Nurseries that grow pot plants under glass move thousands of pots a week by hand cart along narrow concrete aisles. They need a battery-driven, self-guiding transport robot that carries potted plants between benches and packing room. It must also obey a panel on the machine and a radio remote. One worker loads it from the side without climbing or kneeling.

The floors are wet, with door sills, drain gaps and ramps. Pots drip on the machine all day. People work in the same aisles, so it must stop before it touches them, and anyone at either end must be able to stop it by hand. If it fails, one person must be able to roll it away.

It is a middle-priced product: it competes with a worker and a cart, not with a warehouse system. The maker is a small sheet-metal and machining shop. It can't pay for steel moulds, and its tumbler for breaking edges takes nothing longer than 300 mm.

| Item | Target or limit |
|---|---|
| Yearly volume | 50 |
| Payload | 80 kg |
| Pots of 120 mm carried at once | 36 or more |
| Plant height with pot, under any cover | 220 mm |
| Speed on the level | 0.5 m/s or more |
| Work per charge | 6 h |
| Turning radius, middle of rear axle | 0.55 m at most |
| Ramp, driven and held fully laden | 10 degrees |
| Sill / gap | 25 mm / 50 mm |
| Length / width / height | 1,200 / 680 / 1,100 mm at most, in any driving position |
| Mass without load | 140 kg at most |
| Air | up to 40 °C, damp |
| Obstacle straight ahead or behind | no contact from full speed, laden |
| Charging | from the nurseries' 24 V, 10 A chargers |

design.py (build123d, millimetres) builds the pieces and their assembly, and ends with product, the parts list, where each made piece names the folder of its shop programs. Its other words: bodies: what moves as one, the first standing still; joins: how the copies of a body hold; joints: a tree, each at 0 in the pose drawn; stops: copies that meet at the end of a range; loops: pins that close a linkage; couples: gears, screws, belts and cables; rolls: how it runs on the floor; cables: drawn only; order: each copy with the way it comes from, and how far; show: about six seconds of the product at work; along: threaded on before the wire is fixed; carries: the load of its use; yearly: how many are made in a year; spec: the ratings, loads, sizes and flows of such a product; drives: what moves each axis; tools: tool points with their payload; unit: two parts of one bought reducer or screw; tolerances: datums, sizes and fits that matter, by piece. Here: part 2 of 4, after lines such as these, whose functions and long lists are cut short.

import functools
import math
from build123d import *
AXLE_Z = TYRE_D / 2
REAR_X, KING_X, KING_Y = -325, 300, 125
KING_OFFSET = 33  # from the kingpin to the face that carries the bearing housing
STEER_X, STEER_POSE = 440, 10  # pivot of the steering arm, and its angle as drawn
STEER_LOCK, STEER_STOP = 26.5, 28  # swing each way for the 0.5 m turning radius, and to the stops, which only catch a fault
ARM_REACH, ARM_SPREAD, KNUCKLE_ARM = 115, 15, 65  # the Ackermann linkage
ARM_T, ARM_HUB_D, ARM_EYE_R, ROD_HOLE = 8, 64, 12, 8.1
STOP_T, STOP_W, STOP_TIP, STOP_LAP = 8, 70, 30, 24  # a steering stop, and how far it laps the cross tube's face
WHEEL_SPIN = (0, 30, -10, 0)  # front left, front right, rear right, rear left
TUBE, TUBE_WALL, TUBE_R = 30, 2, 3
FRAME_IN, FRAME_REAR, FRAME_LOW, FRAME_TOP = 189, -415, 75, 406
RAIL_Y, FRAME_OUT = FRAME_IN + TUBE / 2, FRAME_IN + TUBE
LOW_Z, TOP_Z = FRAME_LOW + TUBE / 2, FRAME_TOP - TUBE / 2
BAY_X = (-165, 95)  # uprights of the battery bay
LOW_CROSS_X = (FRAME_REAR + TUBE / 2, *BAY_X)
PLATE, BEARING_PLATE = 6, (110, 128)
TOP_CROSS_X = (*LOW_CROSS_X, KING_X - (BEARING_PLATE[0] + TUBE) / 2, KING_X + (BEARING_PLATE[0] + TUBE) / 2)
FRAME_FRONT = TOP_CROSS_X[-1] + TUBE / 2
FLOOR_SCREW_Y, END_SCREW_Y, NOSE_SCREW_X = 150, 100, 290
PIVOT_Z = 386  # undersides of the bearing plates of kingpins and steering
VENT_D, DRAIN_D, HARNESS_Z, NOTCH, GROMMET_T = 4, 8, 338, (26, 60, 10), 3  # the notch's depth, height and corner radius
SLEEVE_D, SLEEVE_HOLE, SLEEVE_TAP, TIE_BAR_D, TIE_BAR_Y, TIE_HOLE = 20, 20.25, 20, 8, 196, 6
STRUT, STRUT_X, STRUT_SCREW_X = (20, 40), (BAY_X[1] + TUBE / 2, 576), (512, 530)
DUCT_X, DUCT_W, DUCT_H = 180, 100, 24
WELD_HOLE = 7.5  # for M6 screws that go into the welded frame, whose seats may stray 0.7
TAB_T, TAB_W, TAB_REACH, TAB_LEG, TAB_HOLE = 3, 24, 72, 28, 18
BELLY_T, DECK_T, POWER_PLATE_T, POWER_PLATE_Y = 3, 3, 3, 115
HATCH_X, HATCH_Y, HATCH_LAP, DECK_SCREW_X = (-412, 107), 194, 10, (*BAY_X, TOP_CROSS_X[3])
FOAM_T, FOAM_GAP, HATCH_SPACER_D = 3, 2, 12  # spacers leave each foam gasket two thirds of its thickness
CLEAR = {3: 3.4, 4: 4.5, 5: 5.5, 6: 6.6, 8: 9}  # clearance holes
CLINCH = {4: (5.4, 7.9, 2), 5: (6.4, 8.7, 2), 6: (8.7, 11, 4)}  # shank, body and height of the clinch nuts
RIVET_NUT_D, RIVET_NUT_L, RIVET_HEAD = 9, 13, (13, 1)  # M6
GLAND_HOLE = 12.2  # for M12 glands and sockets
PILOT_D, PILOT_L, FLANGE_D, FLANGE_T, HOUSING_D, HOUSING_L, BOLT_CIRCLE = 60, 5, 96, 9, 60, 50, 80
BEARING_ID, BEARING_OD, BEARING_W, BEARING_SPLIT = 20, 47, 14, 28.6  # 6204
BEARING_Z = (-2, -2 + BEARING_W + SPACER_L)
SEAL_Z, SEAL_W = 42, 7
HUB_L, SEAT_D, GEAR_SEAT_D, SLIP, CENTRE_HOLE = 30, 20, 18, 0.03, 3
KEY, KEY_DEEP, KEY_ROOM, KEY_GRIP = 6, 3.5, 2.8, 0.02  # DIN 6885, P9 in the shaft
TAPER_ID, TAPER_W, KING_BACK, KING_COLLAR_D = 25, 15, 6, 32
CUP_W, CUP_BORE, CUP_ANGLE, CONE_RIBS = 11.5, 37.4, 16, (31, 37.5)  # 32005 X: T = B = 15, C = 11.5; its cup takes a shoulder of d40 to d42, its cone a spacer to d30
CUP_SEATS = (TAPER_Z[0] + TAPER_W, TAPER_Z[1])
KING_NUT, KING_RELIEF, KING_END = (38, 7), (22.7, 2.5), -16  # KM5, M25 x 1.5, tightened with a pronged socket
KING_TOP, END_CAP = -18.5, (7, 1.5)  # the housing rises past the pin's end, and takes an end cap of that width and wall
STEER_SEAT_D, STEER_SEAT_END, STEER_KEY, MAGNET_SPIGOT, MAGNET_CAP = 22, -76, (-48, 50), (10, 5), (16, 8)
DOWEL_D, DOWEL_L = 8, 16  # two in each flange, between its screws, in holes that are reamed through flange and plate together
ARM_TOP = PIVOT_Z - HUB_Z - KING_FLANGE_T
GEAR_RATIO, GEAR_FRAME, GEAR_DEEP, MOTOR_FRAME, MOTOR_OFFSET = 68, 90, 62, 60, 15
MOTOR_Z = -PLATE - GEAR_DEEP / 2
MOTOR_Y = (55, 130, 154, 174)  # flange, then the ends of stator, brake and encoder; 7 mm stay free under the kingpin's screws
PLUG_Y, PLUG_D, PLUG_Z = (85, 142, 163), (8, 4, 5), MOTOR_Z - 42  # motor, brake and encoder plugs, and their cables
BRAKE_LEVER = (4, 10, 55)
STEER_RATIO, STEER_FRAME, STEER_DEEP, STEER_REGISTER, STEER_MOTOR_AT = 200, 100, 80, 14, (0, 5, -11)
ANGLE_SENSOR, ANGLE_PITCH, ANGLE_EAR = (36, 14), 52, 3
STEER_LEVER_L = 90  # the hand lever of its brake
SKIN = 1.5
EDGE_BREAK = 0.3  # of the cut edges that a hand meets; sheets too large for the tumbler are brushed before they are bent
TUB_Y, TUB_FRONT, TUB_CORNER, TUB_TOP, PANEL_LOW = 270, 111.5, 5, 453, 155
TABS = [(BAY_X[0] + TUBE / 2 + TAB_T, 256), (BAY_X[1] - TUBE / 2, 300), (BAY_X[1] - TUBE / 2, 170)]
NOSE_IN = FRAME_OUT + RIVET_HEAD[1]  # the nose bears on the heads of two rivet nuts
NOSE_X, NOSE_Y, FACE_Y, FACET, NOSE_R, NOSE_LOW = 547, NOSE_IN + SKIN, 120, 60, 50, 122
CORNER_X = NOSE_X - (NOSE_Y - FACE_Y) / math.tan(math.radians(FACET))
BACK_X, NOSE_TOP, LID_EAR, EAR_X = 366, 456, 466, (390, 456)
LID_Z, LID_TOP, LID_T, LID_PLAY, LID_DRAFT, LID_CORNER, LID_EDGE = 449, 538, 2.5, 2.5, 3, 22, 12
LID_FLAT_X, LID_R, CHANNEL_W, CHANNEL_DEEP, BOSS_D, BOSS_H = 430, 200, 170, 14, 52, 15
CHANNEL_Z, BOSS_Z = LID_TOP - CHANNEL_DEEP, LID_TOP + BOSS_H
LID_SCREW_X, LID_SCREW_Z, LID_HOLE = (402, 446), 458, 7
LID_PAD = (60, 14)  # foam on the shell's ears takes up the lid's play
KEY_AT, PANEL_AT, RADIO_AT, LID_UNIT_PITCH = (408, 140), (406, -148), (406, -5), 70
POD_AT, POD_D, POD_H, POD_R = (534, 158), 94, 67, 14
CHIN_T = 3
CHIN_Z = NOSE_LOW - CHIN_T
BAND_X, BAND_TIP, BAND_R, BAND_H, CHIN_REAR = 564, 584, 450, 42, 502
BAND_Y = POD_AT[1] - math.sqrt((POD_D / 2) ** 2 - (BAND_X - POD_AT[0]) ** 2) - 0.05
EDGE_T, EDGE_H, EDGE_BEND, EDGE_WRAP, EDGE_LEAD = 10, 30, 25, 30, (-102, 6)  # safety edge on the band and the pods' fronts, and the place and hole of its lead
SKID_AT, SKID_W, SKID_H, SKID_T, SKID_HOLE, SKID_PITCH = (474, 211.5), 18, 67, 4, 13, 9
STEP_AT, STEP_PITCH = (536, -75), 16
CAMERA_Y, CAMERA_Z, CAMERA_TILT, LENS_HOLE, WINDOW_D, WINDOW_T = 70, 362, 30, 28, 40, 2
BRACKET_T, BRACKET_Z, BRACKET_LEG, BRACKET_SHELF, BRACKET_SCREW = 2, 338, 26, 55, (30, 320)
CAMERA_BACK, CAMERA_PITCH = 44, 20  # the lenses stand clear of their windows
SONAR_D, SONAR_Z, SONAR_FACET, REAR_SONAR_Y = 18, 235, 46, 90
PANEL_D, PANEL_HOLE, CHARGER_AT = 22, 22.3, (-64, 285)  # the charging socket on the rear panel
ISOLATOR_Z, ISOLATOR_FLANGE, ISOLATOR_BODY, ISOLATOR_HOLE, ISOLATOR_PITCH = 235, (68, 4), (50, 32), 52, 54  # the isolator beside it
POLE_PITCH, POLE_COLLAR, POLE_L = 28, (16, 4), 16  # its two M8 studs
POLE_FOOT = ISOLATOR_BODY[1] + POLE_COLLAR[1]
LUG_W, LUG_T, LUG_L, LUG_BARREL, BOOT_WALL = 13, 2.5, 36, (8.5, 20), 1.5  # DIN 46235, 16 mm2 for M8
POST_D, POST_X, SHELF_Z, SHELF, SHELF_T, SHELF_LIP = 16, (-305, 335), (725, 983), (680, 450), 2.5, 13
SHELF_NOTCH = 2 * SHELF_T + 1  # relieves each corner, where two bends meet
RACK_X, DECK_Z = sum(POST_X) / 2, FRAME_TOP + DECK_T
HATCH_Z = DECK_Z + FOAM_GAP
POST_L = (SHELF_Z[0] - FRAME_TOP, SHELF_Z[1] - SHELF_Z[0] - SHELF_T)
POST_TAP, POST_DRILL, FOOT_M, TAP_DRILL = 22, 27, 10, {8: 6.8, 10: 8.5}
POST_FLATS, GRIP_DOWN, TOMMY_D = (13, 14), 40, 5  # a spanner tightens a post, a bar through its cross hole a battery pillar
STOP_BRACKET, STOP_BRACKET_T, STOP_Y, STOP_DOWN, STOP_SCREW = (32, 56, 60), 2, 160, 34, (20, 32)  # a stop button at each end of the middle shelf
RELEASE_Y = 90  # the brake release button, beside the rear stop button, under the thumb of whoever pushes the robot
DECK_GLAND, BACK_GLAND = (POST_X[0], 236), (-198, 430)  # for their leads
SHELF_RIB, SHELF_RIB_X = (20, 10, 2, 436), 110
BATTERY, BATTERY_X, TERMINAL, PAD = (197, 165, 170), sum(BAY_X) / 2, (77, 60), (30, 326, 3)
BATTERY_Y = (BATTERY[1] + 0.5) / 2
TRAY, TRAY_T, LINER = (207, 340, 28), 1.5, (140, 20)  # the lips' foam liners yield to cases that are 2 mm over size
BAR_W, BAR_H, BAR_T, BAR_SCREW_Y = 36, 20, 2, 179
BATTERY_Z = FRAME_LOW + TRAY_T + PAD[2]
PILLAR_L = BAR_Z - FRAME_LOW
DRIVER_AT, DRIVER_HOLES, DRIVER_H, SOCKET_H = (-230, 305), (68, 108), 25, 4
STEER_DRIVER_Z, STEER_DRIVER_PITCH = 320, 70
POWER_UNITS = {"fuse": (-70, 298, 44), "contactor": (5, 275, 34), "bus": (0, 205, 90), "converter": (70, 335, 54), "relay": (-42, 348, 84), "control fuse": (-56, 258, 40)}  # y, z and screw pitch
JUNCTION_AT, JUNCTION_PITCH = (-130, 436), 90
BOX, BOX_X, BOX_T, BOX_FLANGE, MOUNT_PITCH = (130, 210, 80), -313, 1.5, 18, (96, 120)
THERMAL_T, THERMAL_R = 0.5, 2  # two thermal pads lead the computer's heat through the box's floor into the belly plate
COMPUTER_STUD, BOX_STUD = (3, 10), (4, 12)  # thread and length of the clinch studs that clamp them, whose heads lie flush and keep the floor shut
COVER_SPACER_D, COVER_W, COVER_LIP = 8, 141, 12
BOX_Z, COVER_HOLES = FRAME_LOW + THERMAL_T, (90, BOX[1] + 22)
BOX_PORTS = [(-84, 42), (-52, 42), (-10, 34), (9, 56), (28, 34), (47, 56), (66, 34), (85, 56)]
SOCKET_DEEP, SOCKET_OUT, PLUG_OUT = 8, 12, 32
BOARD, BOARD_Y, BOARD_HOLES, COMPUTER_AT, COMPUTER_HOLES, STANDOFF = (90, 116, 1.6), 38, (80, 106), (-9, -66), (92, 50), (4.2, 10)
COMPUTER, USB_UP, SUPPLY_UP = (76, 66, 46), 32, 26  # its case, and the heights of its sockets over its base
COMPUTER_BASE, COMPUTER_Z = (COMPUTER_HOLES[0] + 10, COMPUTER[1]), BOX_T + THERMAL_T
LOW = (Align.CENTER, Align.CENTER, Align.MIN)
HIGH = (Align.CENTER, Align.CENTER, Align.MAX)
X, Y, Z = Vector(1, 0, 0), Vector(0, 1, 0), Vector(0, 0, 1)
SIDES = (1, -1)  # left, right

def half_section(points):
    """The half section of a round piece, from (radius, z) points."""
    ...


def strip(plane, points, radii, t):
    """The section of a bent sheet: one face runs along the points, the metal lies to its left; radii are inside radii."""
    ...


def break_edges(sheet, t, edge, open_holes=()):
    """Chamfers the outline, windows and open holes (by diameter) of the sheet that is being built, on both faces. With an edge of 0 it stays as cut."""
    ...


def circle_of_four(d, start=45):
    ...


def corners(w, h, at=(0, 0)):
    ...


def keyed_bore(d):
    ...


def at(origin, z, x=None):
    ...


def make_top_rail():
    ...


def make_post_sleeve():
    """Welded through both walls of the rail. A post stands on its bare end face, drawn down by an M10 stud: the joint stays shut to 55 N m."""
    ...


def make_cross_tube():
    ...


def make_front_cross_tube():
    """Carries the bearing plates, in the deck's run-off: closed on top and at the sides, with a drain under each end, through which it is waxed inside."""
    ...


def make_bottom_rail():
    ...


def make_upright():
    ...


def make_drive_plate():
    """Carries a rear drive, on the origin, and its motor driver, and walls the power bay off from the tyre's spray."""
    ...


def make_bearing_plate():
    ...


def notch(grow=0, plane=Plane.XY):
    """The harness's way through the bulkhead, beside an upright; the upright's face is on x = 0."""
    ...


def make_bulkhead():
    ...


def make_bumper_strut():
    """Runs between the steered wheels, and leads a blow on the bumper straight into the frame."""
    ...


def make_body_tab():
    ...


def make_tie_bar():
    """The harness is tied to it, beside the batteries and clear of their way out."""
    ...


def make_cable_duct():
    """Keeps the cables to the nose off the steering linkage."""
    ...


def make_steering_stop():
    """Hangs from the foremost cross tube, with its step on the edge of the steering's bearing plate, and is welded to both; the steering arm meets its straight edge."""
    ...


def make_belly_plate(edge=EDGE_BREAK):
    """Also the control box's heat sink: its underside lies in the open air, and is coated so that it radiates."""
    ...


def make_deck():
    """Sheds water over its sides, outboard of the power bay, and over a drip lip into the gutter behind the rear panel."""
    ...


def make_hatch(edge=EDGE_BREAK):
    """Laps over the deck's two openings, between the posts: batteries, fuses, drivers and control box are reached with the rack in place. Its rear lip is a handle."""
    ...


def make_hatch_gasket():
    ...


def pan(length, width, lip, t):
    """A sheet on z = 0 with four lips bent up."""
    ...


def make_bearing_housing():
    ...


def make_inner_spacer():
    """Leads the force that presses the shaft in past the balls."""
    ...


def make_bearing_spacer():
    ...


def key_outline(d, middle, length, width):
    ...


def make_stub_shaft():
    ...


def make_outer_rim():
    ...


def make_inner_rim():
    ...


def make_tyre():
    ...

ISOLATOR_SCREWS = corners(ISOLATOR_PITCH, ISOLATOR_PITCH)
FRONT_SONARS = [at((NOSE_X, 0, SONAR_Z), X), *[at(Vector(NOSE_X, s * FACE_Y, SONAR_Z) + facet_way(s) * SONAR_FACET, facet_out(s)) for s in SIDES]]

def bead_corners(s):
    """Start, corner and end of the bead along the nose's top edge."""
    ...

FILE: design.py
def make_housing_back():
    ear = NOSE_IN - LID_CORNER
    with BuildPart() as back:
        with BuildSketch():
            half = [(NOSE_IN, FRAME_TOP), (NOSE_IN, LID_Z - 1), (ear, LID_Z - 1), (ear, NOSE_TOP + 4)]
            Polygon(*half, *[(-y, z) for y, z in half[::-1]], align=None)
            with Locations(*[(JUNCTION_AT[0] + s * JUNCTION_PITCH / 2, JUNCTION_AT[1]) for s in SIDES]):
                Circle(CLEAR[4] / 2, mode=Mode.SUBTRACT)
            with Locations(BACK_GLAND):
                Circle(GLAND_HOLE / 2, mode=Mode.SUBTRACT)
        extrude(amount=SKIN)
    return back.part


SKID_SCREWS = [(SKID_AT[0] + SKID_HOLE, s * SKID_AT[1] + k * SKID_PITCH / 2) for s in SIDES for k in SIDES]


def make_chin_plate(edge=EDGE_BREAK):
    (x, y), w = SKID_AT, SKID_W / 2
    with BuildPart() as chin:
        with BuildSketch():
            with BuildLine():
                FilletPolyline((CHIN_REAR, -POD_AT[1]), (BAND_X + SKIN, -BAND_Y), (BAND_TIP + SKIN, 0), (BAND_X + SKIN, BAND_Y), (CHIN_REAR, POD_AT[1]), radius=[0, 0, BAND_R, 0, 0], close=True)
            make_face()
            for s in SIDES:
                with Locations((POD_AT[0], s * POD_AT[1])):
                    Circle(POD_D / 2)
                Polygon(*[(a, s * b) for a, b in [(x, y - w), (CHIN_REAR, POD_AT[1] + 20), (POD_AT[0] - 12, y - w - 4), (x + 23, NOSE_Y), (x, NOSE_Y)][::s]], align=None)
            with Locations(*SKID_SCREWS):
                Circle(4 / 2, mode=Mode.SUBTRACT)
            with Locations(*[(x, 0) for x in STRUT_SCREW_X]):
                Circle(CLINCH[6][0] / 2, mode=Mode.SUBTRACT)
            with Locations(*[(STEP_AT[0], STEP_AT[1] + s * STEP_PITCH / 2) for s in SIDES]):
                Circle(CLEAR[4] / 2, mode=Mode.SUBTRACT)
        extrude(amount=CHIN_T, dir=Z)
        break_edges(chin, CHIN_T, edge)
    return chin.part


EDGE_OUTLET = at((BAND_TIP - (BAND_TIP - BAND_X) * abs(EDGE_LEAD[0]) / BAND_Y, EDGE_LEAD[0], -BAND_H / 2), (BAND_Y, BAND_X - BAND_TIP, 0))


def make_bumper_band(edge=EDGE_BREAK):
    with BuildPart() as band:
        extrude(strip(Plane.XY, [(BAND_X, BAND_Y), (BAND_TIP, 0), (BAND_X, -BAND_Y)], [BAND_R], SKIN), amount=BAND_H, dir=-Z)
        with Locations(EDGE_OUTLET):
            Hole(EDGE_LEAD[1] / 2, 2 * SKIN)
        break_edges(band, SKIN, edge)
    return band.part


def make_bumper_pod():
    with BuildPart() as pod:
        revolve(strip(Plane.XZ, [(DRAIN_D / 2, 0), (POD_D / 2, 0), (POD_D / 2, POD_H)], [POD_R], SKIN), Axis.Z)
    return pod.part


def make_skid():
    """The guard strip ahead of each front wheel."""
    with BuildPart() as skid:
        extrude(strip(Plane.XZ, [(SKID_HOLE + 9, 0), (0, 0), (0, -SKID_H)], [SKID_T], SKID_T), amount=SKID_W / 2, both=True)
        with Locations(*[(SKID_HOLE, s * SKID_PITCH / 2) for s in SIDES]):
            Hole(CLEAR[4] / 2)
    return skid.part


def creases(solid):
    """The edges above the lid's rim at which two faces meet at an angle."""
    def sharp(edge):
        normals = [f.normal_at(edge @ 0.5) for f in solid.faces() if any(edge.is_same(e) for e in f.edges())]
        return normals[0].dot(normals[-1]) < 0.99
    return [e for e in solid.edges() if e.bounding_box().min.Z > LID_Z + 1 and sharp(e)]


def lid_form(t):
    """The lid as a full solid, t outside its inner face."""
    top, radius = LID_TOP - LID_T + t, LID_R - LID_T + t
    with BuildSketch(Plane.YZ.offset(LID_FLAT_X)) as channel:
        with Locations((0, top - CHANNEL_DEEP)):
            Trapezoid(CHANNEL_W - 1.3 * t, 2 * CHANNEL_DEEP, 65, align=(Align.CENTER, Align.MAX), rotation=180)
        fillet(channel.vertices().group_by(Axis.Y)[0], 8 - t)
    with BuildPart() as form:
        with BuildSketch(Plane.XY.offset(LID_Z)):
            half = [(BACK_X, NOSE_Y), (CORNER_X, NOSE_Y), (NOSE_X, FACE_Y)]
            with BuildLine():
                FilletPolyline(*[(x, -y) for x, y in half], *half[::-1], radius=[LID_CORNER, NOSE_R, LID_CORNER, LID_CORNER, NOSE_R, LID_CORNER], close=True)
            make_face()
            offset(amount=LID_PLAY + t)
        extrude(amount=LID_TOP - LID_Z + 10, taper=LID_DRAFT)
        with BuildSketch(Plane.XZ):
            with Locations((LID_FLAT_X, LID_TOP - LID_R)):
                Circle(radius)
                Rectangle(100, radius, align=(Align.MAX, Align.MIN))
        extrude(amount=TUB_Y, both=True, mode=Mode.INTERSECT)
        fillet(creases(form.part), LID_EDGE + t)
        extrude(channel.sketch, amount=100, dir=-X, mode=Mode.SUBTRACT)
        revolve(channel.sketch, Axis((LID_FLAT_X, 0, LID_TOP - LID_R), Y), 60, mode=Mode.SUBTRACT)
        fillet(creases(form.part), 3 + t)
        with BuildSketch(Plane.XY.offset(top - t - 2)):
            with Locations(KEY_AT):
                Circle(BOSS_D / 2 - LID_T + t)
        extrude(amount=BOSS_H + 2 + t, taper=8)
        fillet(form.edges().group_by(Axis.Z)[-1], 3 + t)
        fillet(creases(form.part), 5 - t)
    return form.part


def lid_side(x, s):
    """Where a lid screw bears: the point and the way out."""
    lean = math.radians(LID_DRAFT)
    return Vector(x, s * (NOSE_Y + LID_PLAY + LID_T - (LID_SCREW_Z - LID_Z - 6) * math.tan(lean)), LID_SCREW_Z), s * Y


def lid_holes():
    """Point, way out and diameter of each hole in the lid."""
    holes = [(Vector(*KEY_AT, BOSS_Z), Z, 22.25), *[(*lid_side(x, s), LID_HOLE) for s in SIDES for x in LID_SCREW_X]]
    for (x, y), z in ((PANEL_AT, LID_TOP), (RADIO_AT, CHANNEL_Z)):
        holes += [(Vector(x, y, z), Z, 8), *[(Vector(x, y + s * LID_UNIT_PITCH / 2, z), Z, CLEAR[4]) for s in SIDES]]
    return holes


def make_lid():
    with BuildPart() as lid:
        add(lid_form(LID_T))
        add(lid_form(0), mode=Mode.SUBTRACT)
        for point, out, d in lid_holes():
            with Locations(at(point, out)):
                Hole(d / 2, 2 * LID_T)
    return lid.part


def make_lid_pad():
    with BuildPart() as pad:
        Box(*LID_PAD, FOAM_T, align=LOW)
        with Locations(*pair(LID_SCREW_X[1] - LID_SCREW_X[0])):
            Hole(LID_HOLE / 2)
    return pad.part


SHELF_WAY = Vector(-math.cos(math.radians(CAMERA_TILT)), 0, math.sin(math.radians(CAMERA_TILT)))
SHELF_UP = Vector(SHELF_WAY.Z, 0, -SHELF_WAY.X)
CAMERAS = [at(Vector(NOSE_X - SKIN, s * CAMERA_Y, BRACKET_Z) + SHELF_WAY * CAMERA_BACK, SHELF_UP, -SHELF_WAY) for s in SIDES]


def make_camera_bracket():
    knee = Vector(NOSE_X - SKIN, BRACKET_Z)
    with BuildPart() as bracket:
        extrude(strip(Plane.XZ, [knee - Vector(0, BRACKET_LEG), knee, knee + Vector(SHELF_WAY.X, SHELF_WAY.Z) * BRACKET_SHELF], [BRACKET_T], BRACKET_T), amount=CAMERA_Y + 20, both=True)
        with Locations(*[at((knee.X, s * BRACKET_SCREW[0], BRACKET_SCREW[1]), X) for s in SIDES]):
            Hole(CLINCH[4][0] / 2, 2 * BRACKET_T)
        with Locations(*[c * Pos(0, s * CAMERA_PITCH / 2) for c in CAMERAS for s in SIDES]):
            Hole(CLEAR[4] / 2, 2 * BRACKET_T)
    return bracket.part


def make_camera_window():
    with BuildPart() as window:
        Cylinder(WINDOW_D / 2, WINDOW_T, align=LOW)
    return window.part


# ================================================================ rack

STOP_PLACES = [at((s * SHELF[0] / 2, -s * STOP_Y, 0), Z, s * X) for s in SIDES]  # front and rear, on a shelf
RELEASE_PLACE = at((-SHELF[0] / 2, RELEASE_Y, 0), Z, -X)
BRACKET_PLACES = [*STOP_PLACES, RELEASE_PLACE, *[at((s * SHELF[0] / 2, 0, 0), Z, s * X) for s in SIDES]]  # the last two take an ultrasonic head each
STOP_SCREWS = [(-STOP_SCREW[0], s * STOP_SCREW[1] / 2) for s in SIDES]


def make_shelf(edge=EDGE_BREAK):
    """A tray: its lips keep the pots on when the brakes close, and its open corners drain it."""
    with BuildPart() as shelf:
        add(pan(*SHELF, SHELF_LIP, SHELF_T))
        with Locations(*corners(*SHELF)):
            Box(2 * SHELF_NOTCH, 2 * SHELF_NOTCH, SHELF_LIP, align=LOW, mode=Mode.SUBTRACT)
        break_edges(shelf, SHELF_T, edge)
        with Locations(*corners(POST_X[1] - POST_X[0], 2 * RAIL_Y)):
            Hole(CLEAR[8] / 2)
        with Locations(*on(BRACKET_PLACES, STOP_SCREWS)):
            Hole(CLEAR[4] / 2)
    return shelf.part


def make_stop_bracket(hole=PANEL_HOLE):
    """Holds a stop button 690 mm above the floor, its head 28 mm proud of the rack; it is also the button's yellow ground. In black it holds the brake release button."""
    deep, wide, high = STOP_BRACKET
    with BuildPart() as bracket:
        extrude(strip(Plane.XZ, [(0, -high), (0, 0), (-deep, 0)], [STOP_BRACKET_T], STOP_BRACKET_T), amount=wide / 2, both=True)
        fillet(bracket.edges().filter_by(Axis.X).group_by(Axis.Z)[0], 12)
        with Locations(at((0, 0, -STOP_DOWN), X)):
            Hole(hole / 2, 2 * STOP_BRACKET_T)
        with Locations(*STOP_SCREWS):
            Hole(CLINCH[4][0] / 2)
    return bracket.part


def make_sonar_bracket():
    """Holds an ultrasonic head under an end of the middle shelf, for bench edges that the nose slips under. The lid lies more than 40 degrees below the front one's axis."""
    return make_stop_bracket(SONAR_D + 0.3)


def make_shelf_rib():
    w, h, wall, length = SHELF_RIB
    with BuildPart() as rib:
        with BuildSketch(Plane.YZ):
            Rectangle(w, h, align=(Align.CENTER, Align.MIN))
            with Locations((0, wall)):
                Rectangle(w - 2 * wall, h, align=(Align.CENTER, Align.MIN), mode=Mode.SUBTRACT)
        extrude(amount=length / 2, both=True)
    return rib.part


def tapped_rod(length, foot):
    with BuildPart() as rod:
        Cylinder(POST_D / 2, length, align=LOW)
        for end, m in ((Location(), foot), (at((0, 0, length), -Z), 8)):
            with Locations(end):
                Cylinder(m / 2, POST_TAP, align=LOW, mode=Mode.SUBTRACT)
                Cylinder(TAP_DRILL[m] / 2, POST_DRILL, align=LOW, mode=Mode.SUBTRACT)
    return rod.part


def post(length, foot):
    with BuildPart() as rod:
        add(tapped_rod(length, foot))
        with Locations(*[(s * (POST_FLATS[0] + POST_D) / 2, 0, length - GRIP_DOWN) for s in SIDES]):
            Box(POST_D, POST_D, POST_FLATS[1], mode=Mode.SUBTRACT)
    return rod.part


def make_lower_post():
    return post(POST_L[0], FOOT_M)


def make_upper_post():
    return post(POST_L[1], 8)


def make_battery_pillar():
    with BuildPart() as pillar:
        add(tapped_rod(PILLAR_L, 8))
        with Locations(at((0, 0, PILLAR_L - GRIP_DOWN), X)):
            Hole(TOMMY_D / 2)
    return pillar.part


# ================================================================ control box

BOARD_SCREWS = [(s * BOARD_HOLES[0] / 2, k * BOARD_HOLES[1] / 2) for s in SIDES for k in (-1, 0, 1)]
BOX_STANDOFFS = [(x, BOARD_Y + y) for x, y in BOARD_SCREWS]
COMPUTER_FEET = corners(*COMPUTER_HOLES, COMPUTER_AT)


def make_control_box():
    (w, length, h), t = BOX, BOX_T
    with BuildPart() as box:
        extrude(strip(Plane.XZ, [(-w / 2, h), (-w / 2, 0), (w / 2, 0), (w / 2, h)], [t] * 2, t), amount=length / 2 - 2 * t, both=True)
        half = [(length / 2, 0), (length / 2, h - t), (length / 2 + BOX_FLANGE, h - t)]
        extrude(strip(Plane.YZ, [*[(-y, z) for y, z in half[::-1]], *half], [t] * 4, t), amount=w / 2 - 2 * t, both=True)
        with Locations(*[(s * (w / 2 - t / 2), 0, 2 * t) for s in SIDES]):  # the corner gaps are filled with sealant, which is not drawn
            Box(t, length - 2 * t - 0.4, h - 2 * t, align=LOW)
        for d, places in ((BOX_STUD[0], corners(*MOUNT_PITCH)), (COMPUTER_STUD[0], COMPUTER_FEET), (STANDOFF[0], BOX_STANDOFFS),
                          (CLINCH[4][0], [(x, y, h) for x, y in corners(*COVER_HOLES)]), (GLAND_HOLE, [at((w / 2, y, z), X) for y, z in BOX_PORTS])):
            with Locations(*places):
                Hole(d / 2, 2 * t)
    return box.part


COVER_L = BOX[1] + 2 * BOX_FLANGE


def make_box_cover():
    """Its two lips keep it straight against the gasket, and shed drips."""
    with BuildPart() as cover:
        channel = [(-COVER_W / 2, COVER_LIP), (-COVER_W / 2, 0), (COVER_W / 2, 0), (COVER_W / 2, COVER_LIP)]
        extrude(strip(Plane.XZ, channel, [BOX_T] * 2, BOX_T), amount=COVER_L / 2, both=True)
        with Locations(*corners(*COVER_HOLES)):
            Hole(CLEAR[4] / 2)
    return cover.part


def make_box_gasket():
    with BuildPart() as gasket:
        with BuildSketch():
            RectangleRounded(COVER_W - 4 * BOX_T, COVER_L, 4)
            RectangleRounded(BOX[0] - 14, BOX[1] - 10, 6, mode=Mode.SUBTRACT)
            with Locations(*corners(*COVER_HOLES)):
                Circle(COVER_SPACER_D / 2 + 0.25, mode=Mode.SUBTRACT)
        extrude(amount=FOAM_T)
    return gasket.part


def thermal_pad(size, holes, m):
    with BuildPart() as pad:
        with BuildSketch():
            RectangleRounded(*size, THERMAL_R)
            with Locations(*corners(*holes)):
                Circle(CLEAR[m] / 2, mode=Mode.SUBTRACT)
        extrude(amount=THERMAL_T)
    return pad.part


def make_computer_thermal_pad():
    return thermal_pad(COMPUTER_BASE, COMPUTER_HOLES, COMPUTER_STUD[0])


def make_box_thermal_pad():
    """Covers the flat of the box's floor, so that no water stands under it."""
    return thermal_pad([side - 4 * BOX_T for side in BOX[:2]], MOUNT_PITCH, BOX_STUD[0])


def make_motion_board():
    with BuildPart() as board:
        Box(*BOARD, align=LOW)
        with Locations(*BOARD_SCREWS):
            Hole(3.2 / 2)
    return board.part


# ================================================================ bought units

def gear_case(frame, deep, shaft_d, motor_at=(0, 0, 0)):
    motor = Pos(motor_at) * Pos(MOTOR_OFFSET, 0, MOTOR_Z)
    with BuildPart() as case:
        with BuildSketch(Plane.XY.offset(-PLATE)):
            RectangleRounded(frame, frame, 10)
        extrude(amount=-deep)
        with Locations(motor):
            Box(MOTOR_FRAME, MOTOR_Y[0], MOTOR_FRAME, align=(Align.CENTER, Align.MIN, Align.CENTER))
        with Locations((0, 0, motor.position.Z - 19.6)):
            Cylinder(frame / 2 - 7, 30, align=LOW, mode=Mode.SUBTRACT)
        Hole(shaft_d / 2 + 6.05, 2 * deep)
        with Locations(at(motor.position, Y)):
            Cylinder(8, MOTOR_Y[0], align=LOW, mode=Mode.SUBTRACT)
        with Locations(*[(x, y, -PLATE) for x, y in circle_of_four(BOLT_CIRCLE)]):
            Cylinder(8 / 2, 18, align=HIGH, mode=Mode.SUBTRACT)
    return case.part


def make_gear_case():
    return gear_case(GEAR_FRAME, GEAR_DEEP, GEAR_SEAT_D)


ANGLE_SCREWS = [(s * ANGLE_PITCH / 2, 0) for s in SIDES]

def make_steering_case():
    """Its register centres it on the bearing housing's pilot."""
    with BuildPart() as case:
        add(gear_case(STEER_FRAME, STEER_DEEP, STEER_SEAT_D, STEER_MOTOR_AT))
        with Locations((0, 0, -PLATE)):
            Cylinder(PILOT_D / 2, STEER_REGISTER, align=HIGH, mode=Mode.SUBTRACT)
        with Locations(*[(x, y, -PLATE - STEER_DEEP) for x, y in ANGLE_SCREWS]):
            Cylinder(4 / 2, TAPPED, align=LOW, mode=Mode.SUBTRACT)
    return case.part


def output_gear(frame, shaft_d, start, end, motor_z):
    with BuildPart() as gear:
        with Locations((0, 0, start - 0.5)):
            Cylinder(shaft_d / 2 + 6, start - end - 1, align=HIGH)
        with Locations((0, 0, motor_z - 7.5)):
            Cylinder(frame / 2 - 9, 12, align=HIGH)
        extrude(keyed_bore(shaft_d), amount=end, mode=Mode.SUBTRACT)
    return gear.part


def make_output_gear():
    return output_gear(GEAR_FRAME, GEAR_SEAT_D, -PLATE, -PLATE - GEAR_DEEP, MOTOR_Z)


def make_steering_gear():
    return output_gear(STEER_FRAME, STEER_SEAT_D, -PLATE - STEER_REGISTER, -PLATE - STEER_DEEP, MOTOR_Z + STEER_MOTOR_AT[2])


def make_angle_sensor():
    with BuildPart() as sensor:
        with BuildSketch():
            SlotCenterToCenter(ANGLE_PITCH, 14)
        extrude(amount=ANGLE_EAR)
        Cylinder(ANGLE_SENSOR[0] / 2, ANGLE_SENSOR[1], align=LOW)
        with Locations(*ANGLE_SCREWS):
            Hole(CLEAR[4] / 2)
    return sensor.part


def make_sensor_magnet():
    with BuildPart() as cap:
        Cylinder(MAGNET_CAP[0] / 2, MAGNET_CAP[1], align=HIGH)
        Cylinder(MAGNET_SPIGOT[0] / 2, MAGNET_SPIGOT[1] + 0.5, align=HIGH, mode=Mode.SUBTRACT)
    return cap.part


def motor_length(k, size, cavity, plug_d):
    """Stator, brake or encoder: a length of the motor's case, with the room for its share of the rotor, and its plug."""
    start, end = MOTOR_Y[k], MOTOR_Y[k + 1]
    with BuildPart() as case:
        with BuildSketch(Plane((MOTOR_OFFSET, start, MOTOR_Z), x_dir=X, z_dir=Y)):
            RectangleRounded(size, size, 7 + 6 * k)
        extrude(amount=end - start)
        with Locations((MOTOR_OFFSET, PLUG_Y[k], PLUG_Z)):
            Cylinder(plug_d / 2, 18, align=LOW)
        with Locations(at((MOTOR_OFFSET, start, MOTOR_Z), Y)):
            Cylinder(5.03, min(end, MOTOR_Y[3] - 3) - start, align=LOW, mode=Mode.SUBTRACT)
        with Locations(at((MOTOR_OFFSET, (start + end) / 2, MOTOR_Z), Y)):
            Cylinder(cavity[0] / 2 + 0.5, cavity[1] + 2, mode=Mode.SUBTRACT)
    return case.part


ROTOR_DISCS = ((30, 50), (44, 4), (32, 2))  # magnets, brake disc, code disc


def make_motor_stator():
    return motor_length(0, MOTOR_FRAME, ROTOR_DISCS[0], 18)


def spring_brake(lever):
    """With the lever that holds it open by hand, that long, toward z if positive; a switch inside opens with it."""
    with BuildPart() as brake:
        add(motor_length(1, MOTOR_FRAME - 2, ROTOR_DISCS[1], 11))
        with Locations((MOTOR_OFFSET - MOTOR_FRAME / 2, PLUG_Y[1], MOTOR_Z + lever / 2)):
            Box(*BRAKE_LEVER[:2], abs(lever))
    return brake.part


def make_motor_brake():
    """Its lever is reached through the front arches and the hatch."""
    return spring_brake(-BRAKE_LEVER[2])


def make_steering_brake():
    """Its lever hangs down into the left front arch."""
    return spring_brake(STEER_LEVER_L)


def make_motor_encoder():
    return motor_length(2, MOTOR_FRAME - 6, ROTOR_DISCS[2], 12)


def make_motor_rotor():
    with BuildPart() as rotor:
        with Locations(at((MOTOR_OFFSET, 18, MOTOR_Z), Y)):
            Cylinder(5, MOTOR_Y[3] - 4 - 18, align=LOW)
            Cone(5.5, 7, 17, align=LOW)
        for k, (d, length) in enumerate(ROTOR_DISCS):
            with Locations(at((MOTOR_OFFSET, (MOTOR_Y[k] + MOTOR_Y[k + 1]) / 2, MOTOR_Z), Y)):
                Cylinder(d / 2, length)
    return rotor.part


def ring(bore, outside, width, gap=0):
    with BuildPart() as part:
        Cylinder(outside / 2, width, align=LOW)
        Hole(bore / 2)
        if gap:
            Box(outside, gap, width, align=(Align.MIN, Align.CENTER, Align.MIN), mode=Mode.SUBTRACT)
    return part.part


def lip_seal(d):
    shaft, bore = d / 2, BEARING_OD / 2
    with BuildPart() as seal:
        revolve(half_section([(bore, 0), (bore, SEAL_W), (shaft + 1, SEAL_W), (shaft, 2), (shaft + 1, 1), (shaft + 2.5, 1), (shaft + 2.5, SEAL_W - 1.5), (bore - 2, SEAL_W - 1.5), (bore - 2, 0)]), Axis.Z)
    return seal.part


CUP_MOUTH = CUP_BORE + 2 * CUP_W * math.tan(math.radians(CUP_ANGLE))


def make_taper_cup():
    """Its broad face, which bears on the shoulder, is on z = 0."""
    with BuildPart() as cup:
        revolve(half_section([(CUP_BORE / 2, 0), (BEARING_OD / 2, 0), (BEARING_OD / 2, CUP_W), (CUP_MOUTH / 2, CUP_W)]), Axis.Z)
    return cup.part


def make_taper_cone():
    """The inner ring with the outline of its rollers and cage."""
    bore, (small, large), near, far = TAPER_ID / 2, (d / 2 for d in CONE_RIBS), CUP_BORE / 2 + math.tan(math.radians(CUP_ANGLE)) - 0.03, CUP_MOUTH / 2 - 0.03
    with BuildPart() as cone:
        revolve(half_section([(bore, 0), (small, 0), (small, 1), (near, 1), (far, CUP_W), (far, TAPER_W - 2), (large, TAPER_W - 2), (large, TAPER_W), (bore, TAPER_W)]), Axis.Z)
    return cone.part


def make_kingpin_cap():
    wide, wall = END_CAP
    with BuildPart() as cap:
        Cylinder(BEARING_OD / 2, wide, align=LOW)
        with Locations((0, 0, wall)):
            Cylinder(BEARING_OD / 2 - wall, wide, align=LOW, mode=Mode.SUBTRACT)
    return cap.part


def make_dowel():
    with BuildPart() as dowel:
        Cylinder(DOWEL_D / 2, DOWEL_L, align=LOW)
        chamfer(dowel.edges().filter_by(GeomType.CIRCLE), 0.8)
    return dowel.part


def parallel_key(d, middle, length):
    with BuildPart() as key:
        extrude(key_outline(d, middle, length, KEY), amount=KEY)
    return key.part


def make_kingpin_nut():
    with BuildPart() as part:
        Cylinder(KING_NUT[0] / 2, KING_NUT[1], align=LOW)
        Hole(TAPER_ID / 2)
        with PolarLocations(KING_NUT[0] / 2, 4):
            Box(4, 5, KING_NUT[1], align=LOW, mode=Mode.SUBTRACT)
    return part.part


EYE_REACH, BALL_W, BALL_UP, BALL_STUD = 36, 12, 12, 20


def make_rod_end():
    with BuildPart() as eye:
        Cylinder(12, 9)
        with Locations(at((EYE_REACH, 0, 0), X)):
            Cylinder(6.25, EYE_REACH - 10, align=HIGH)
            Cylinder(8 / 2, 17, align=HIGH, mode=Mode.SUBTRACT)
        Sphere(7.97, mode=Mode.SUBTRACT)
    return eye.part


def make_rod_end_ball():
    with BuildPart() as ball:
        Sphere(7.94)
        Box(20, 20, BALL_W, mode=Mode.INTERSECT)
        Cylinder(8 / 2, BALL_UP + BALL_STUD, align=HIGH)
        with BuildSketch(Plane.XY.offset(-BALL_UP)):
            RegularPolygon(6.5, 6, major_radius=False)
        extrude(amount=4)
    return ball.part


def make_battery():
    with BuildPart() as battery:
        Box(*BATTERY, align=LOW)
        fillet(battery.edges().filter_by(Axis.Z), 6)
        with Locations(*[(s * TERMINAL[0], TERMINAL[1], BATTERY[2]) for s in SIDES]):
            Cylinder(8, 8, align=LOW)
        with Locations(*[(s * 45, -8, BATTERY[2]) for s in SIDES]):  # two handles, folded into the lid
            Box(44, 100, 18, align=HIGH, mode=Mode.SUBTRACT)
            Box(14, 100, 6, align=HIGH)
    return battery.part


def make_safety_edge():
    """Runs along the band and past the foremost point of each pod: it meets a wall up to 60 degrees off square, or a leg anywhere ahead of the nose, before the steel does."""
    (x, y), slope = POD_AT, (BAND_TIP - BAND_X) / BAND_Y
    tip = BAND_TIP + SKIN * math.hypot(1, slope)
    with BuildSketch() as steel:
        with BuildLine():
            FilletPolyline((x, -y), (tip - slope * y, -y), (tip, 0), (tip - slope * y, y), (x, y), radius=[0, 0, BAND_R + SKIN, 0, 0], close=True)
        make_face()
        with Locations(*[(x, s * y) for s in SIDES]):
            Circle(POD_D / 2)
        fillet(steel.vertices().filter_by(lambda v: abs(v.X - BAND_X) < 5), EDGE_BEND)
    with BuildPart() as edge:
        with BuildSketch(Plane.XY.offset(-BAND_H / 2)):
            add(steel.sketch)
            offset(amount=EDGE_T)
            add(steel.sketch, mode=Mode.SUBTRACT)
            end = Vector(x, y) + turned(POD_D, 0, EDGE_WRAP)
            Polygon((x, -y), (end.X, -end.Y), (end.X, end.Y), (x, y), align=None, mode=Mode.INTERSECT)
        extrude(amount=EDGE_H / 2, both=True)
    return edge.part


def block(size, holes, m, sockets=(), fins=0, r=3):
    """A cased unit on z = 0, with tapped holes in its base and sockets (x, y, diameter) on its top."""
    with BuildPart() as unit:
        with BuildSketch():
            RectangleRounded(*size[:2], r)
        extrude(amount=size[2])
        if fins:
            with Locations((0, 0, size[2])), GridLocations(size[0] / (fins + 1), 0, fins, 1):
                Box(3, size[1], 8, mode=Mode.SUBTRACT)
        for x, y, d in sockets:
            with Locations((x, y, size[2] - 4)):
                Cylinder(d / 2, SOCKET_H + 4, align=LOW)
        with Locations(*holes):
            Cylinder(m / 2, TAPPED, align=LOW, mode=Mode.SUBTRACT)
    return unit.part


def pair(pitch):
    return [(s * pitch / 2, 0) for s in SIDES]


TAPPED = 9
DRIVER_ROWS, DRIVER_COLUMN = (-30, 15, 38), 22  # motor, brake and encoder sockets
STEER_SOCKETS = ((0, -16), (0, 0), (0, 16), (24, -8), (-24, 0), (24, 12))  # motor, brake, encoder, supply, control, angle sensor
JUNCTION_PORTS = [(17 * k - 42.5, y) for y in (-9, 9) for k in range(6)]
UNITS = {  # size, tapped holes, their thread, sockets, fins
    "Wheel driver": ((83, 123, DRIVER_H), corners(*DRIVER_HOLES), 5, [*[(s * DRIVER_COLUMN, y, d + 8) for s in SIDES for y, d in zip(DRIVER_ROWS, PLUG_D)], (0, -48, 18), (0, 15, 11), (0, 38, 11), (0, -10, 11)], 0),
    "Steering driver": ((86, 55, DRIVER_H), pair(STEER_DRIVER_PITCH), 4, [(x, y, 12) for x, y in STEER_SOCKETS], 0),
    "Fuse holder": ((70, 26, 28), pair(POWER_UNITS["fuse"][2]), 4, [(-22, 0, 12), (-6, 0, 9)], 0),
    "Control fuse holder": ((56, 26, 28), pair(POWER_UNITS["control fuse"][2]), 4, [(x, 0, 9) for x in (-18, 0, 18)], 0),
    "Contactor": ((50, 60, 46), pair(POWER_UNITS["contactor"][2]), 4, [(4, 12, 12), (-10, 12, 8), (-14, -16, 10), (18, 12, 8)], 0),
    "Bus block": ((120, 30, 26), pair(POWER_UNITS["bus"][2]), 4, [(x, 0, 12) for x in (-42, -14, 14, 42)], 0),
    "Converter": ((74, 74, 32), pair(POWER_UNITS["converter"][2]), 4, [(-14, -22, 10), (14, -22, 10), (14, 20, 10)], 7),
    "Safety relay": ((100, 44, 30), pair(POWER_UNITS["relay"][2]), 4, [*[(15 * k - 37.5, 0, 10) for k in range(6)], *[(x, -14, 10) for x in (-30, 15, 37.5)]], 0),
    "Junction box": ((110, 38, 18), pair(JUNCTION_PITCH), 4, [(x, y, 12) for x, y in JUNCTION_PORTS], 0),
    "Switch panel": ((112, 44, 16), pair(LID_UNIT_PITCH), 4, [(-38, 0, 26), (0, 0, 20), (34, 0, 20)], 0),
    "Radio receiver": ((92, 44, 26), pair(LID_UNIT_PITCH), 4, [(28, 0, 14)], 0),
}


def make_step_sensor():
    with BuildPart() as sensor:
        with Locations((11, 0)):
            Box(38, 30, 64, align=LOW)
        fillet(sensor.edges().filter_by(Axis.Z), 4)
        with Locations(*[(0, s * STEP_PITCH / 2) for s in SIDES]):
            Cylinder(4 / 2, TAPPED, align=LOW, mode=Mode.SUBTRACT)
    return sensor.part


def make_camera():
    with BuildPart() as camera:
        Box(24, 36, 40, align=LOW)
        fillet(camera.edges().filter_by(Axis.X), 4)
        with Locations(at((12, 0, 21), X)):
            Cylinder(9, 10, align=LOW)
        with Locations(*[(0, s * CAMERA_PITCH / 2) for s in SIDES]):
            Cylinder(4 / 2, TAPPED, align=LOW, mode=Mode.SUBTRACT)
    return camera.part


def make_computer():
    with BuildPart() as computer:
        Box(*COMPUTER_BASE, BOARD[2], align=LOW)
        Box(*COMPUTER, align=LOW)
        with Locations((0, 0, COMPUTER[2])), GridLocations(8, 0, 8, 1):
            Box(4, COMPUTER[1], 12, mode=Mode.SUBTRACT)
        with Locations(*corners(*COMPUTER_HOLES)):
            Hole(CLEAR[3] / 2)
    return computer.part


def panel_device(d, depth, *steps):
    """A threaded barrel behind the panel face z = 0, and its head: steps of (diameter, height)."""
    with BuildPart() as device:
        Cylinder(d / 2, depth, align=HIGH)
        z = 0
        for size, height in steps:
            with Locations((0, 0, z)):
                Cylinder(size / 2, height, align=LOW)
            z += height
        chamfer(device.edges().group_by(Axis.Z)[-1], 0.8)
    return device.part


SONAR_DEEP, DEVICE_DEEP = 22, 34


def make_release_switch():
    """Its button lies sunk in a guard ring."""
    with BuildPart() as switch:
        add(panel_device(PANEL_D, DEVICE_DEEP, (29, 14)))
        with Locations((0, 0, 14)):
            Hole(23 / 2, 3)
    return switch.part


def make_isolator():
    """Its flange lies on the panel face z = 0, its knob under the rear rail; body and studs stand behind."""
    (flange, thick), (body, deep) = ISOLATOR_FLANGE, ISOLATOR_BODY
    with BuildPart() as isolator:
        with BuildSketch():
            RectangleRounded(flange, flange, 7)
        extrude(amount=thick)
        with Locations(*ISOLATOR_SCREWS):
            Hole(CLEAR[5] / 2)
        Cylinder(body / 2, thick + 6, align=LOW)
        with BuildSketch():
            SlotOverall(body - 4, 12)
        extrude(amount=thick + 22)
        Cylinder(body / 2, deep, align=HIGH)
        with Locations(*[(0, s * POLE_PITCH / 2, -deep) for s in SIDES]):
            Cylinder(POLE_COLLAR[0] / 2, POLE_COLLAR[1], align=HIGH)
            Cylinder(8 / 2, POLE_COLLAR[1] + POLE_L, align=HIGH)
    return isolator.part


def make_cable_lug():
    d, long = LUG_BARREL
    with BuildPart() as lug:
        with BuildSketch():
            Circle(LUG_W / 2 + 1)
            Rectangle(LUG_L - long + 2, LUG_W, align=(Align.MIN, Align.CENTER))
        extrude(amount=LUG_T)
        Hole(8.4 / 2)
        with Locations(at((LUG_L, 0, d / 2 - 0.5), X)):
            Cylinder(d / 2, long, align=HIGH)
    return lug.part


def make_terminal_boot():
    """Pushed onto the stud's end, over nut and lug."""
    room, high = POLE_COLLAR[0], LUG_T + 8
    with BuildPart() as boot:
        with BuildSketch():
            Circle(room / 2 + BOOT_WALL)
            Rectangle(LUG_L, room + 2 * BOOT_WALL, align=(Align.MIN, Align.CENTER))
        extrude(amount=high + BOOT_WALL)
        Cylinder(room / 2, POLE_L + 2, align=LOW)
        with BuildSketch():
            Circle(room / 2)
            Rectangle(LUG_L, room, align=(Align.MIN, Align.CENTER))
        extrude(amount=high, mode=Mode.SUBTRACT)
        Cylinder(7.8 / 2, POLE_L, align=LOW, mode=Mode.SUBTRACT)
    return boot.part


def make_grommet():
    with BuildPart() as grommet:
        extrude(notch(GROMMET_T, Plane.XY.offset(-GROMMET_T)), amount=GROMMET_T)
        extrude(notch(), amount=SKIN)
        extrude(notch(GROMMET_T, Plane.XY.offset(SKIN)), amount=GROMMET_T)
        extrude(notch(-GROMMET_T), amount=2 * GROMMET_T, both=True, mode=Mode.SUBTRACT)
    return grommet.part


def make_box_socket():
    with BuildPart() as part:
        with Locations((0, 0, -SOCKET_DEEP)):
            Cylinder(12 / 2, SOCKET_DEEP + SOCKET_OUT, align=LOW)
        with BuildSketch():
            RegularPolygon(7.5, 6, major_radius=False)
        extrude(amount=3)
    return part.part


def make_box_plug():
    with BuildPart() as part:
        revolve(half_section([(12 / 2, 4), (7.5, 4), (7.5, 18), (5.5, 18), (5.5, PLUG_OUT - 6), (4, PLUG_OUT), (0, PLUG_OUT), (0, SOCKET_OUT), (12 / 2, SOCKET_OUT)]), Axis.Z)
    return part.part


def make_gland():
    with BuildPart() as gland:
        Cylinder(6, 8, align=HIGH)
        with BuildSketch():
            RegularPolygon(7.5, 6, major_radius=False)
        extrude(amount=3.5)
        revolve(half_section([(0, 3.5), (6, 3.5), (6, 5.5), (8.35, 5.5), (8.35, 16), (6, 22), (0, 22)]), Axis.Z)
        Hole(3.2)
    return gland.part


def make_pot():
    with BuildPart() as pot:
        revolve(half_section([(5, 0), (41, 0), (56, 96), (59, 96), (60, 108), (58.5, 108), (57.6, 97.5), (54.7, 97.5), (39.7, 1.5), (5, 1.5)]), Axis.Z)
    return pot.part


# ================================================================ fasteners

def cap_screw(m, length):
    head, key = {6: (10, 5), 8: (13, 6)}[m]
    with BuildPart() as screw:
        Cylinder(m / 2, length, align=HIGH)
        Cylinder(head / 2, m, align=LOW)
        with BuildSketch(Plane.XY.offset(m)):
            RegularPolygon(key / 2, 6, major_radius=False)
        extrude(amount=-0.55 * m, mode=Mode.SUBTRACT)
    return screw.part


def button_screw(m, length):
    head, key = {3: (5.7, 2), 4: (7.6, 2.5), 5: (9.5, 3), 6: (10.5, 4), 8: (14, 5)}[m]
    high = 0.55 * m
    with BuildPart() as screw:
        with BuildSketch(Plane.XZ):
            with BuildLine():
                Polyline((head / 5, high), (0, high), (0, -length), (m / 2, -length), (m / 2, 0), (head / 2, 0), (head / 2, 0.15 * high))
                RadiusArc((head / 2, 0.15 * high), (head / 5, high), -0.55 * head)
            make_face()
        revolve(axis=Axis.Z)
        with BuildSketch(Plane.XY.offset(high)):
            RegularPolygon(key / 2, 6, major_radius=False)
        extrude(amount=-0.6 * high, mode=Mode.SUBTRACT)
    return screw.part


SEAL_WASHER_T = 2


def sealing_screw(m, length):
    """A button head screw with a captive bonded washer, which bears on z = 0."""
    with BuildPart() as screw:
        with Locations((0, 0, SEAL_WASHER_T)):
            add(button_screw(m, length))
        Cylinder(m + 1, SEAL_WASHER_T, align=LOW)
    return screw.part


def nut(m, flats, high, collar=0):
    with BuildPart() as part:
        with BuildSketch():
            RegularPolygon(flats / 2, 6, major_radius=False)
        extrude(amount=high)
        if collar:
            with Locations((0, 0, high)):
                Cone(0.47 * flats, 0.4 * flats, collar, align=LOW)
        Hole(m / 2)
    return part.part


def stud(m, length):
    with BuildPart() as part:
        Cylinder(m / 2, length, align=HIGH)
    return part.part


def clinch_stud(m, length):
    with BuildPart() as part:
        Cylinder(m / 2, length, align=LOW)
    return part.part


def clinch_nut(m):
    with BuildPart() as part:
        Cylinder(CLINCH[m][0] / 2, 0.9, align=HIGH)
        Cylinder(CLINCH[m][1] / 2, CLINCH[m][2], align=LOW)
        Hole(m / 2)
    return part.part


def make_rivet_nut():
    r = RIVET_NUT_D / 2
    with BuildPart() as part:
        revolve(half_section([(6 / 2, 0), (6 / 2, -RIVET_NUT_L), (r, -RIVET_NUT_L), (r, -0.5), (r + 0.5, 0)]), Axis.Z)
    return part.part


def make_flat_rivet_nut():
    with BuildPart() as part:
        Cylinder(RIVET_NUT_D / 2, RIVET_NUT_L, align=HIGH)
        Cylinder(RIVET_HEAD[0] / 2, RIVET_HEAD[1], align=LOW)
        Hole(6 / 2)
    return part.part


# ================================================================ places

def turned(x, y, degrees):
    return Vector(x, y).rotate(Axis.Z, degrees)


ROD_L = math.hypot(KING_X + KNUCKLE_ARM - STEER_X + ARM_REACH, KING_Y - ARM_SPREAD)
ROD_Z = ARM_TOP + BALL_UP


def arm_ball(s, swing=STEER_POSE):
    return Vector(STEER_X, 0, ROD_Z) + turned(-ARM_REACH, s * ARM_SPREAD, swing)


def wheel_angle(s, swing=STEER_POSE):
    """The angle of that side's knuckle when the steering arm stands at swing."""
    to = arm_ball(s, swing) - Vector(KING_X, s * KING_Y, ROD_Z)
    return math.degrees(math.atan2(to.Y, to.X) + s * math.acos((KNUCKLE_ARM ** 2 + to.length ** 2 - ROD_L ** 2) / (2 * KNUCKLE_ARM * to.length)))


def knuckle_ball(s):
    return Vector(KING_X, s * KING_Y, ROD_Z) + turned(KNUCKLE_ARM, 0, wheel_angle(s))


def stop_y():
    """Where the flank of the steering arm crosses the frame's front face, at the end of its swing."""
    a, b = turned(0, ARM_HUB_D / 2, -STEER_STOP), turned(-ARM_REACH - ARM_EYE_R, ARM_SPREAD + ARM_EYE_R, -STEER_STOP)
    return a.Y + (b.Y - a.Y) * (FRAME_FRONT - STEER_X - a.X) / (b.X - a.X)


def on(places, points, z=0, down=False):
    """A place at each point of each of the places, z above it, looking up or down."""
    return [p * Pos(x, y, z) * Rot(180 * down, 0, 0) for p in places for x, y in points]


MIDDLE = [(0, 0)]
KNUCKLES = [Pos(KING_X, s * KING_Y) * Rot(0, 0, wheel_angle(s)) for s in SIDES]
DRIVES = [*[k * at((0, s * KING_OFFSET, AXLE_Z), s * Y, -s * X) for k, s in zip(KNUCKLES, SIDES)],
          *[at((REAR_X, s * (FRAME_IN + PLATE), AXLE_Z), s * Y, -s * X) for s in (-1, 1)]]
BEARINGS = on(DRIVES, MIDDLE, BEARING_Z[0]) + on(DRIVES, MIDDLE, BEARING_Z[1])
SPACERS = on(DRIVES, MIDDLE, BEARING_Z[0] + BEARING_W)
WHEELS = [d * Rot(0, 0, spin) for d, spin in zip(DRIVES, WHEEL_SPIN)]
STEER_DRIVE = at((STEER_X, 0, PIVOT_Z), -Z, -X)
STEER_MOTOR, STEER_SHAFT = STEER_DRIVE * Pos(STEER_MOTOR_AT), STEER_DRIVE * Rot(0, 0, 180 - STEER_POSE)
STEER_SENSOR = at((STEER_X, 0, PIVOT_Z + PLATE + STEER_DEEP), Z, X)
KING_HOUSINGS = [*[at((KING_X, s * KING_Y, PIVOT_Z), -Z, X) for s in SIDES], STEER_DRIVE]
PIVOTS = [*[k * at((0, 0, PIVOT_Z), -Z, X) for k in KNUCKLES], STEER_SHAFT]
TAPERS = on(KING_HOUSINGS, MIDDLE, CUP_SEATS[0], True) + on(KING_HOUSINGS, MIDDLE, CUP_SEATS[1])
BALLS = [ball(s) for s in SIDES for ball in (arm_ball, knuckle_ball)]
RODS = [(knuckle_ball(s) - arm_ball(s)).normalized() for s in SIDES]
EYES = [at(BALLS[k], Z, RODS[k // 2] * (-1) ** k) for k in range(4)]
LOW_CROSSES = [at((x, 0, LOW_Z), -Z, -Y) for x in LOW_CROSS_X]
TOP_CROSSES = [at((x, 0, TOP_Z), Z, Y) for x in TOP_CROSS_X]
HATCH_SEATS = on(TOP_CROSSES[:3], pair(2 * FLOOR_SCREW_Y), TUBE / 2)
DECK_SEATS = [Pos(x, s * RAIL_Y, FRAME_TOP) for s in SIDES for x in DECK_SCREW_X]
BELLY_SEATS = on(LOW_CROSSES, pair(2 * FLOOR_SCREW_Y), TUBE / 2)
POWER_X = BAY_X[0] - TUBE / 2 - POWER_PLATE_T
POWER_SEATS = [at((BAY_X[0] - TUBE / 2, s * END_SCREW_Y, z), -X) for z in (LOW_Z, TOP_Z) for s in SIDES]
REAR_SEATS = [at((FRAME_REAR, s * END_SCREW_Y, LOW_Z), -X) for s in SIDES]
NOSE_SEATS = [at((NOSE_SCREW_X, s * FRAME_OUT, TOP_Z), s * Y) for s in SIDES]
TAB_SEATS = [at((x - TAB_HOLE, s * (TUB_Y - SKIN), z), s * Y) for s in SIDES for x, z in TABS]
PILLARS = [Pos(BATTERY_X, s * BAR_SCREW_Y, FRAME_LOW) for s in SIDES]
POST_FEET = [Pos(x, s * RAIL_Y) for x in POST_X for s in SIDES]
WHEEL_DRIVERS = [at((DRIVER_AT[0], s * FRAME_IN, DRIVER_AT[1]), -s * Y, s * X) for s in SIDES]
BULKHEAD_X = BAY_X[1]
STEER_DRIVER = at((BULKHEAD_X + SKIN, 0, STEER_DRIVER_Z), X, Y)
POWER = {name: at((POWER_X, y, z), -X, -Y) for name, (y, z, _) in POWER_UNITS.items()}
JUNCTION = at((BACK_X + SKIN, *JUNCTION_AT), X, Y)
LID_UNITS = [at((*PANEL_AT, LID_TOP), Z, Y), at((*RADIO_AT, CHANNEL_Z), Z, Y)]
KEY_SWITCH = Pos(*KEY_AT, BOSS_Z)
CHARGER, ISOLATOR = (at((FRAME_REAR - SKIN, *place), -X, Z) for place in (CHARGER_AT, (0, ISOLATOR_Z)))
LUGS = on([ISOLATOR], [(0, -s * POLE_PITCH / 2) for s in SIDES], -POLE_FOOT, True)  # from the fuse, and to the contactor
SONARS = FRONT_SONARS + [at((FRAME_REAR - SKIN, s * REAR_SONAR_Y, SONAR_Z), -X) for s in SIDES]
STEP_SENSOR = at((*STEP_AT, CHIN_Z), -Z, X)
CONTROL_BOX = Pos(BOX_X, 0, BOX_Z)
BOX_SOCKETS = [CONTROL_BOX * at((BOX[0] / 2, y, z), X, Z) for y, z in BOX_PORTS]
BRACKETS = [Pos(RACK_X, 0, SHELF_Z[0]) * place for place in BRACKET_PLACES]
DEVICES = [place * at((0, 0, -STOP_DOWN), X, Z) for place in BRACKETS]
STOP_BUTTONS, RELEASE, RACK_SONARS = DEVICES[:2], DEVICES[2], DEVICES[3:]
GLANDS = [at((BACK_X + SKIN, *BACK_GLAND), X, Z), Pos(*DECK_GLAND, DECK_Z)]
LINER_Z = FRAME_LOW + TRAY[2] - LINER[1] / 2
LINERS = [place for s in SIDES for place in (at((BATTERY_X, s * (TRAY[1] / 2 - TRAY_T), LINER_Z), -s * Y, X),
                                             *[at((BATTERY_X + s * (TRAY[0] / 2 - TRAY_T), k * BATTERY_Y, LINER_Z), -s * X, Y) for k in SIDES])]
BATTERIES = [Pos(BATTERY_X, s * BATTERY_Y, BATTERY_Z) * Rot(0, 0, 90 - 90 * s) for s in SIDES]


def bead_place(s):
    a, b, c = bead_corners(s)
    return at(a, (b - a).cross(c - b), b - a)


if __name__ == "__main__":
    housing, spacer, shaft, tyre, outer_rim, inner_rim = make_bearing_housing(), make_bearing_spacer(), make_stub_shaft(), make_tyre(), make_outer_rim(), make_inner_rim()
    unit = {name: block(*sizes) for name, sizes in UNITS.items()}

    def copies(piece, places):
        return [place * piece for place in places]

    assembly = Compound(children=[
        *copies(make_top_rail(), [Pos(FRAME_REAR, s * RAIL_Y, TOP_Z) for s in SIDES]),  # Top rail
        *copies(make_cross_tube(), LOW_CROSSES + TOP_CROSSES[:3]),  # Cross tube
        *copies(make_front_cross_tube(), TOP_CROSSES[3:]),  # Front cross tube
        *copies(make_bottom_rail(), [Pos(sum(BAY_X) / 2, s * RAIL_Y, LOW_Z) for s in SIDES]),  # Bottom rail
        *copies(make_upright(), [at((x, s * RAIL_Y, (LOW_Z + TOP_Z) / 2), s * Y, Z) for x in BAY_X for s in SIDES]),  # Upright
        *copies(make_drive_plate(), [at((REAR_X, s * (FRAME_IN + PLATE / 2) + PLATE / 2, AXLE_Z), -Y, X) for s in SIDES]),  # Drive plate
        *copies(make_bearing_plate(), [*[Pos(KING_X, s * KING_Y, PIVOT_Z) for s in SIDES], Pos(STEER_X, 0, PIVOT_Z)]),  # Bearing plate
        at((BULKHEAD_X, 0, 0), X, Y) * make_bulkhead(),  # Bulkhead-1
        *copies(make_body_tab(), [at((x, s * (TUB_Y - SKIN), z), s * Z, X) for s in SIDES for x, z in TABS]),  # Body tab
        *copies(make_post_sleeve(), on(POST_FEET, MIDDLE, FRAME_TOP)),  # Post sleeve
        Pos(STRUT_X[0], 0, CHIN_Z - STRUT[1] / 2) * make_bumper_strut(),  # Bumper strut-1

        *copies(make_tie_bar(), [at((BAY_X[0] + TUBE / 2, s * TIE_BAR_Y, HARNESS_Z), X) for s in SIDES]),  # Tie bar
        Pos(DUCT_X, 0, FRAME_TOP - TUBE - DUCT_H) * make_cable_duct(),  # Cable duct-1
        *copies(make_steering_stop(), [at((FRAME_FRONT + STOP_T / 2, s * stop_y(), PIVOT_Z), s * X, s * Y) for s in SIDES]),  # Steering stop
        *copies(make_rivet_nut(), HATCH_SEATS + BELLY_SEATS + POWER_SEATS + REAR_SEATS + TAB_SEATS + DECK_SEATS),  # Rivet nut M6
        *copies(make_flat_rivet_nut(), NOSE_SEATS),  # Flat rivet nut
        *copies(make_grommet(), [at((BULKHEAD_X, s * FRAME_IN, HARNESS_Z), X, -s * Y) for s in SIDES]),  # Grommet
        Pos(0, 0, FRAME_LOW - BELLY_T) * make_belly_plate(),  # Belly plate-1
        *copies(button_screw(6, 16), on(BELLY_SEATS, MIDDLE, BELLY_T)),  # Belly screw
        Pos(0, 0, FRAME_TOP) * make_deck(),  # Deck-1
        Pos(0, 0, HATCH_Z) * make_hatch(),  # Hatch-1
        Pos(0, 0, HATCH_Z - FOAM_T) * make_hatch_gasket(),  # Hatch gasket-1
        *copies(ring(WELD_HOLE, HATCH_SPACER_D, FOAM_GAP), on(HATCH_SEATS, MIDDLE, DECK_T)),  # Hatch spacer
        *copies(sealing_screw(6, 20), on(HATCH_SEATS, MIDDLE, 2 * DECK_T + FOAM_GAP)),  # Hatch screw
        *copies(sealing_screw(6, 16), on(DECK_SEATS, MIDDLE, DECK_T)),  # Deck screw

        *copies(housing, DRIVES),  # Bearing housing
        *copies(ring(BEARING_SPLIT + 0.1, BEARING_OD, BEARING_W), BEARINGS),  # Bearing outer ring
        *copies(ring(BEARING_ID, BEARING_SPLIT, BEARING_W), BEARINGS),  # Bearing inner ring
        *copies(spacer, SPACERS),  # Bearing spacer
        *copies(make_inner_spacer(), SPACERS),  # Inner spacer
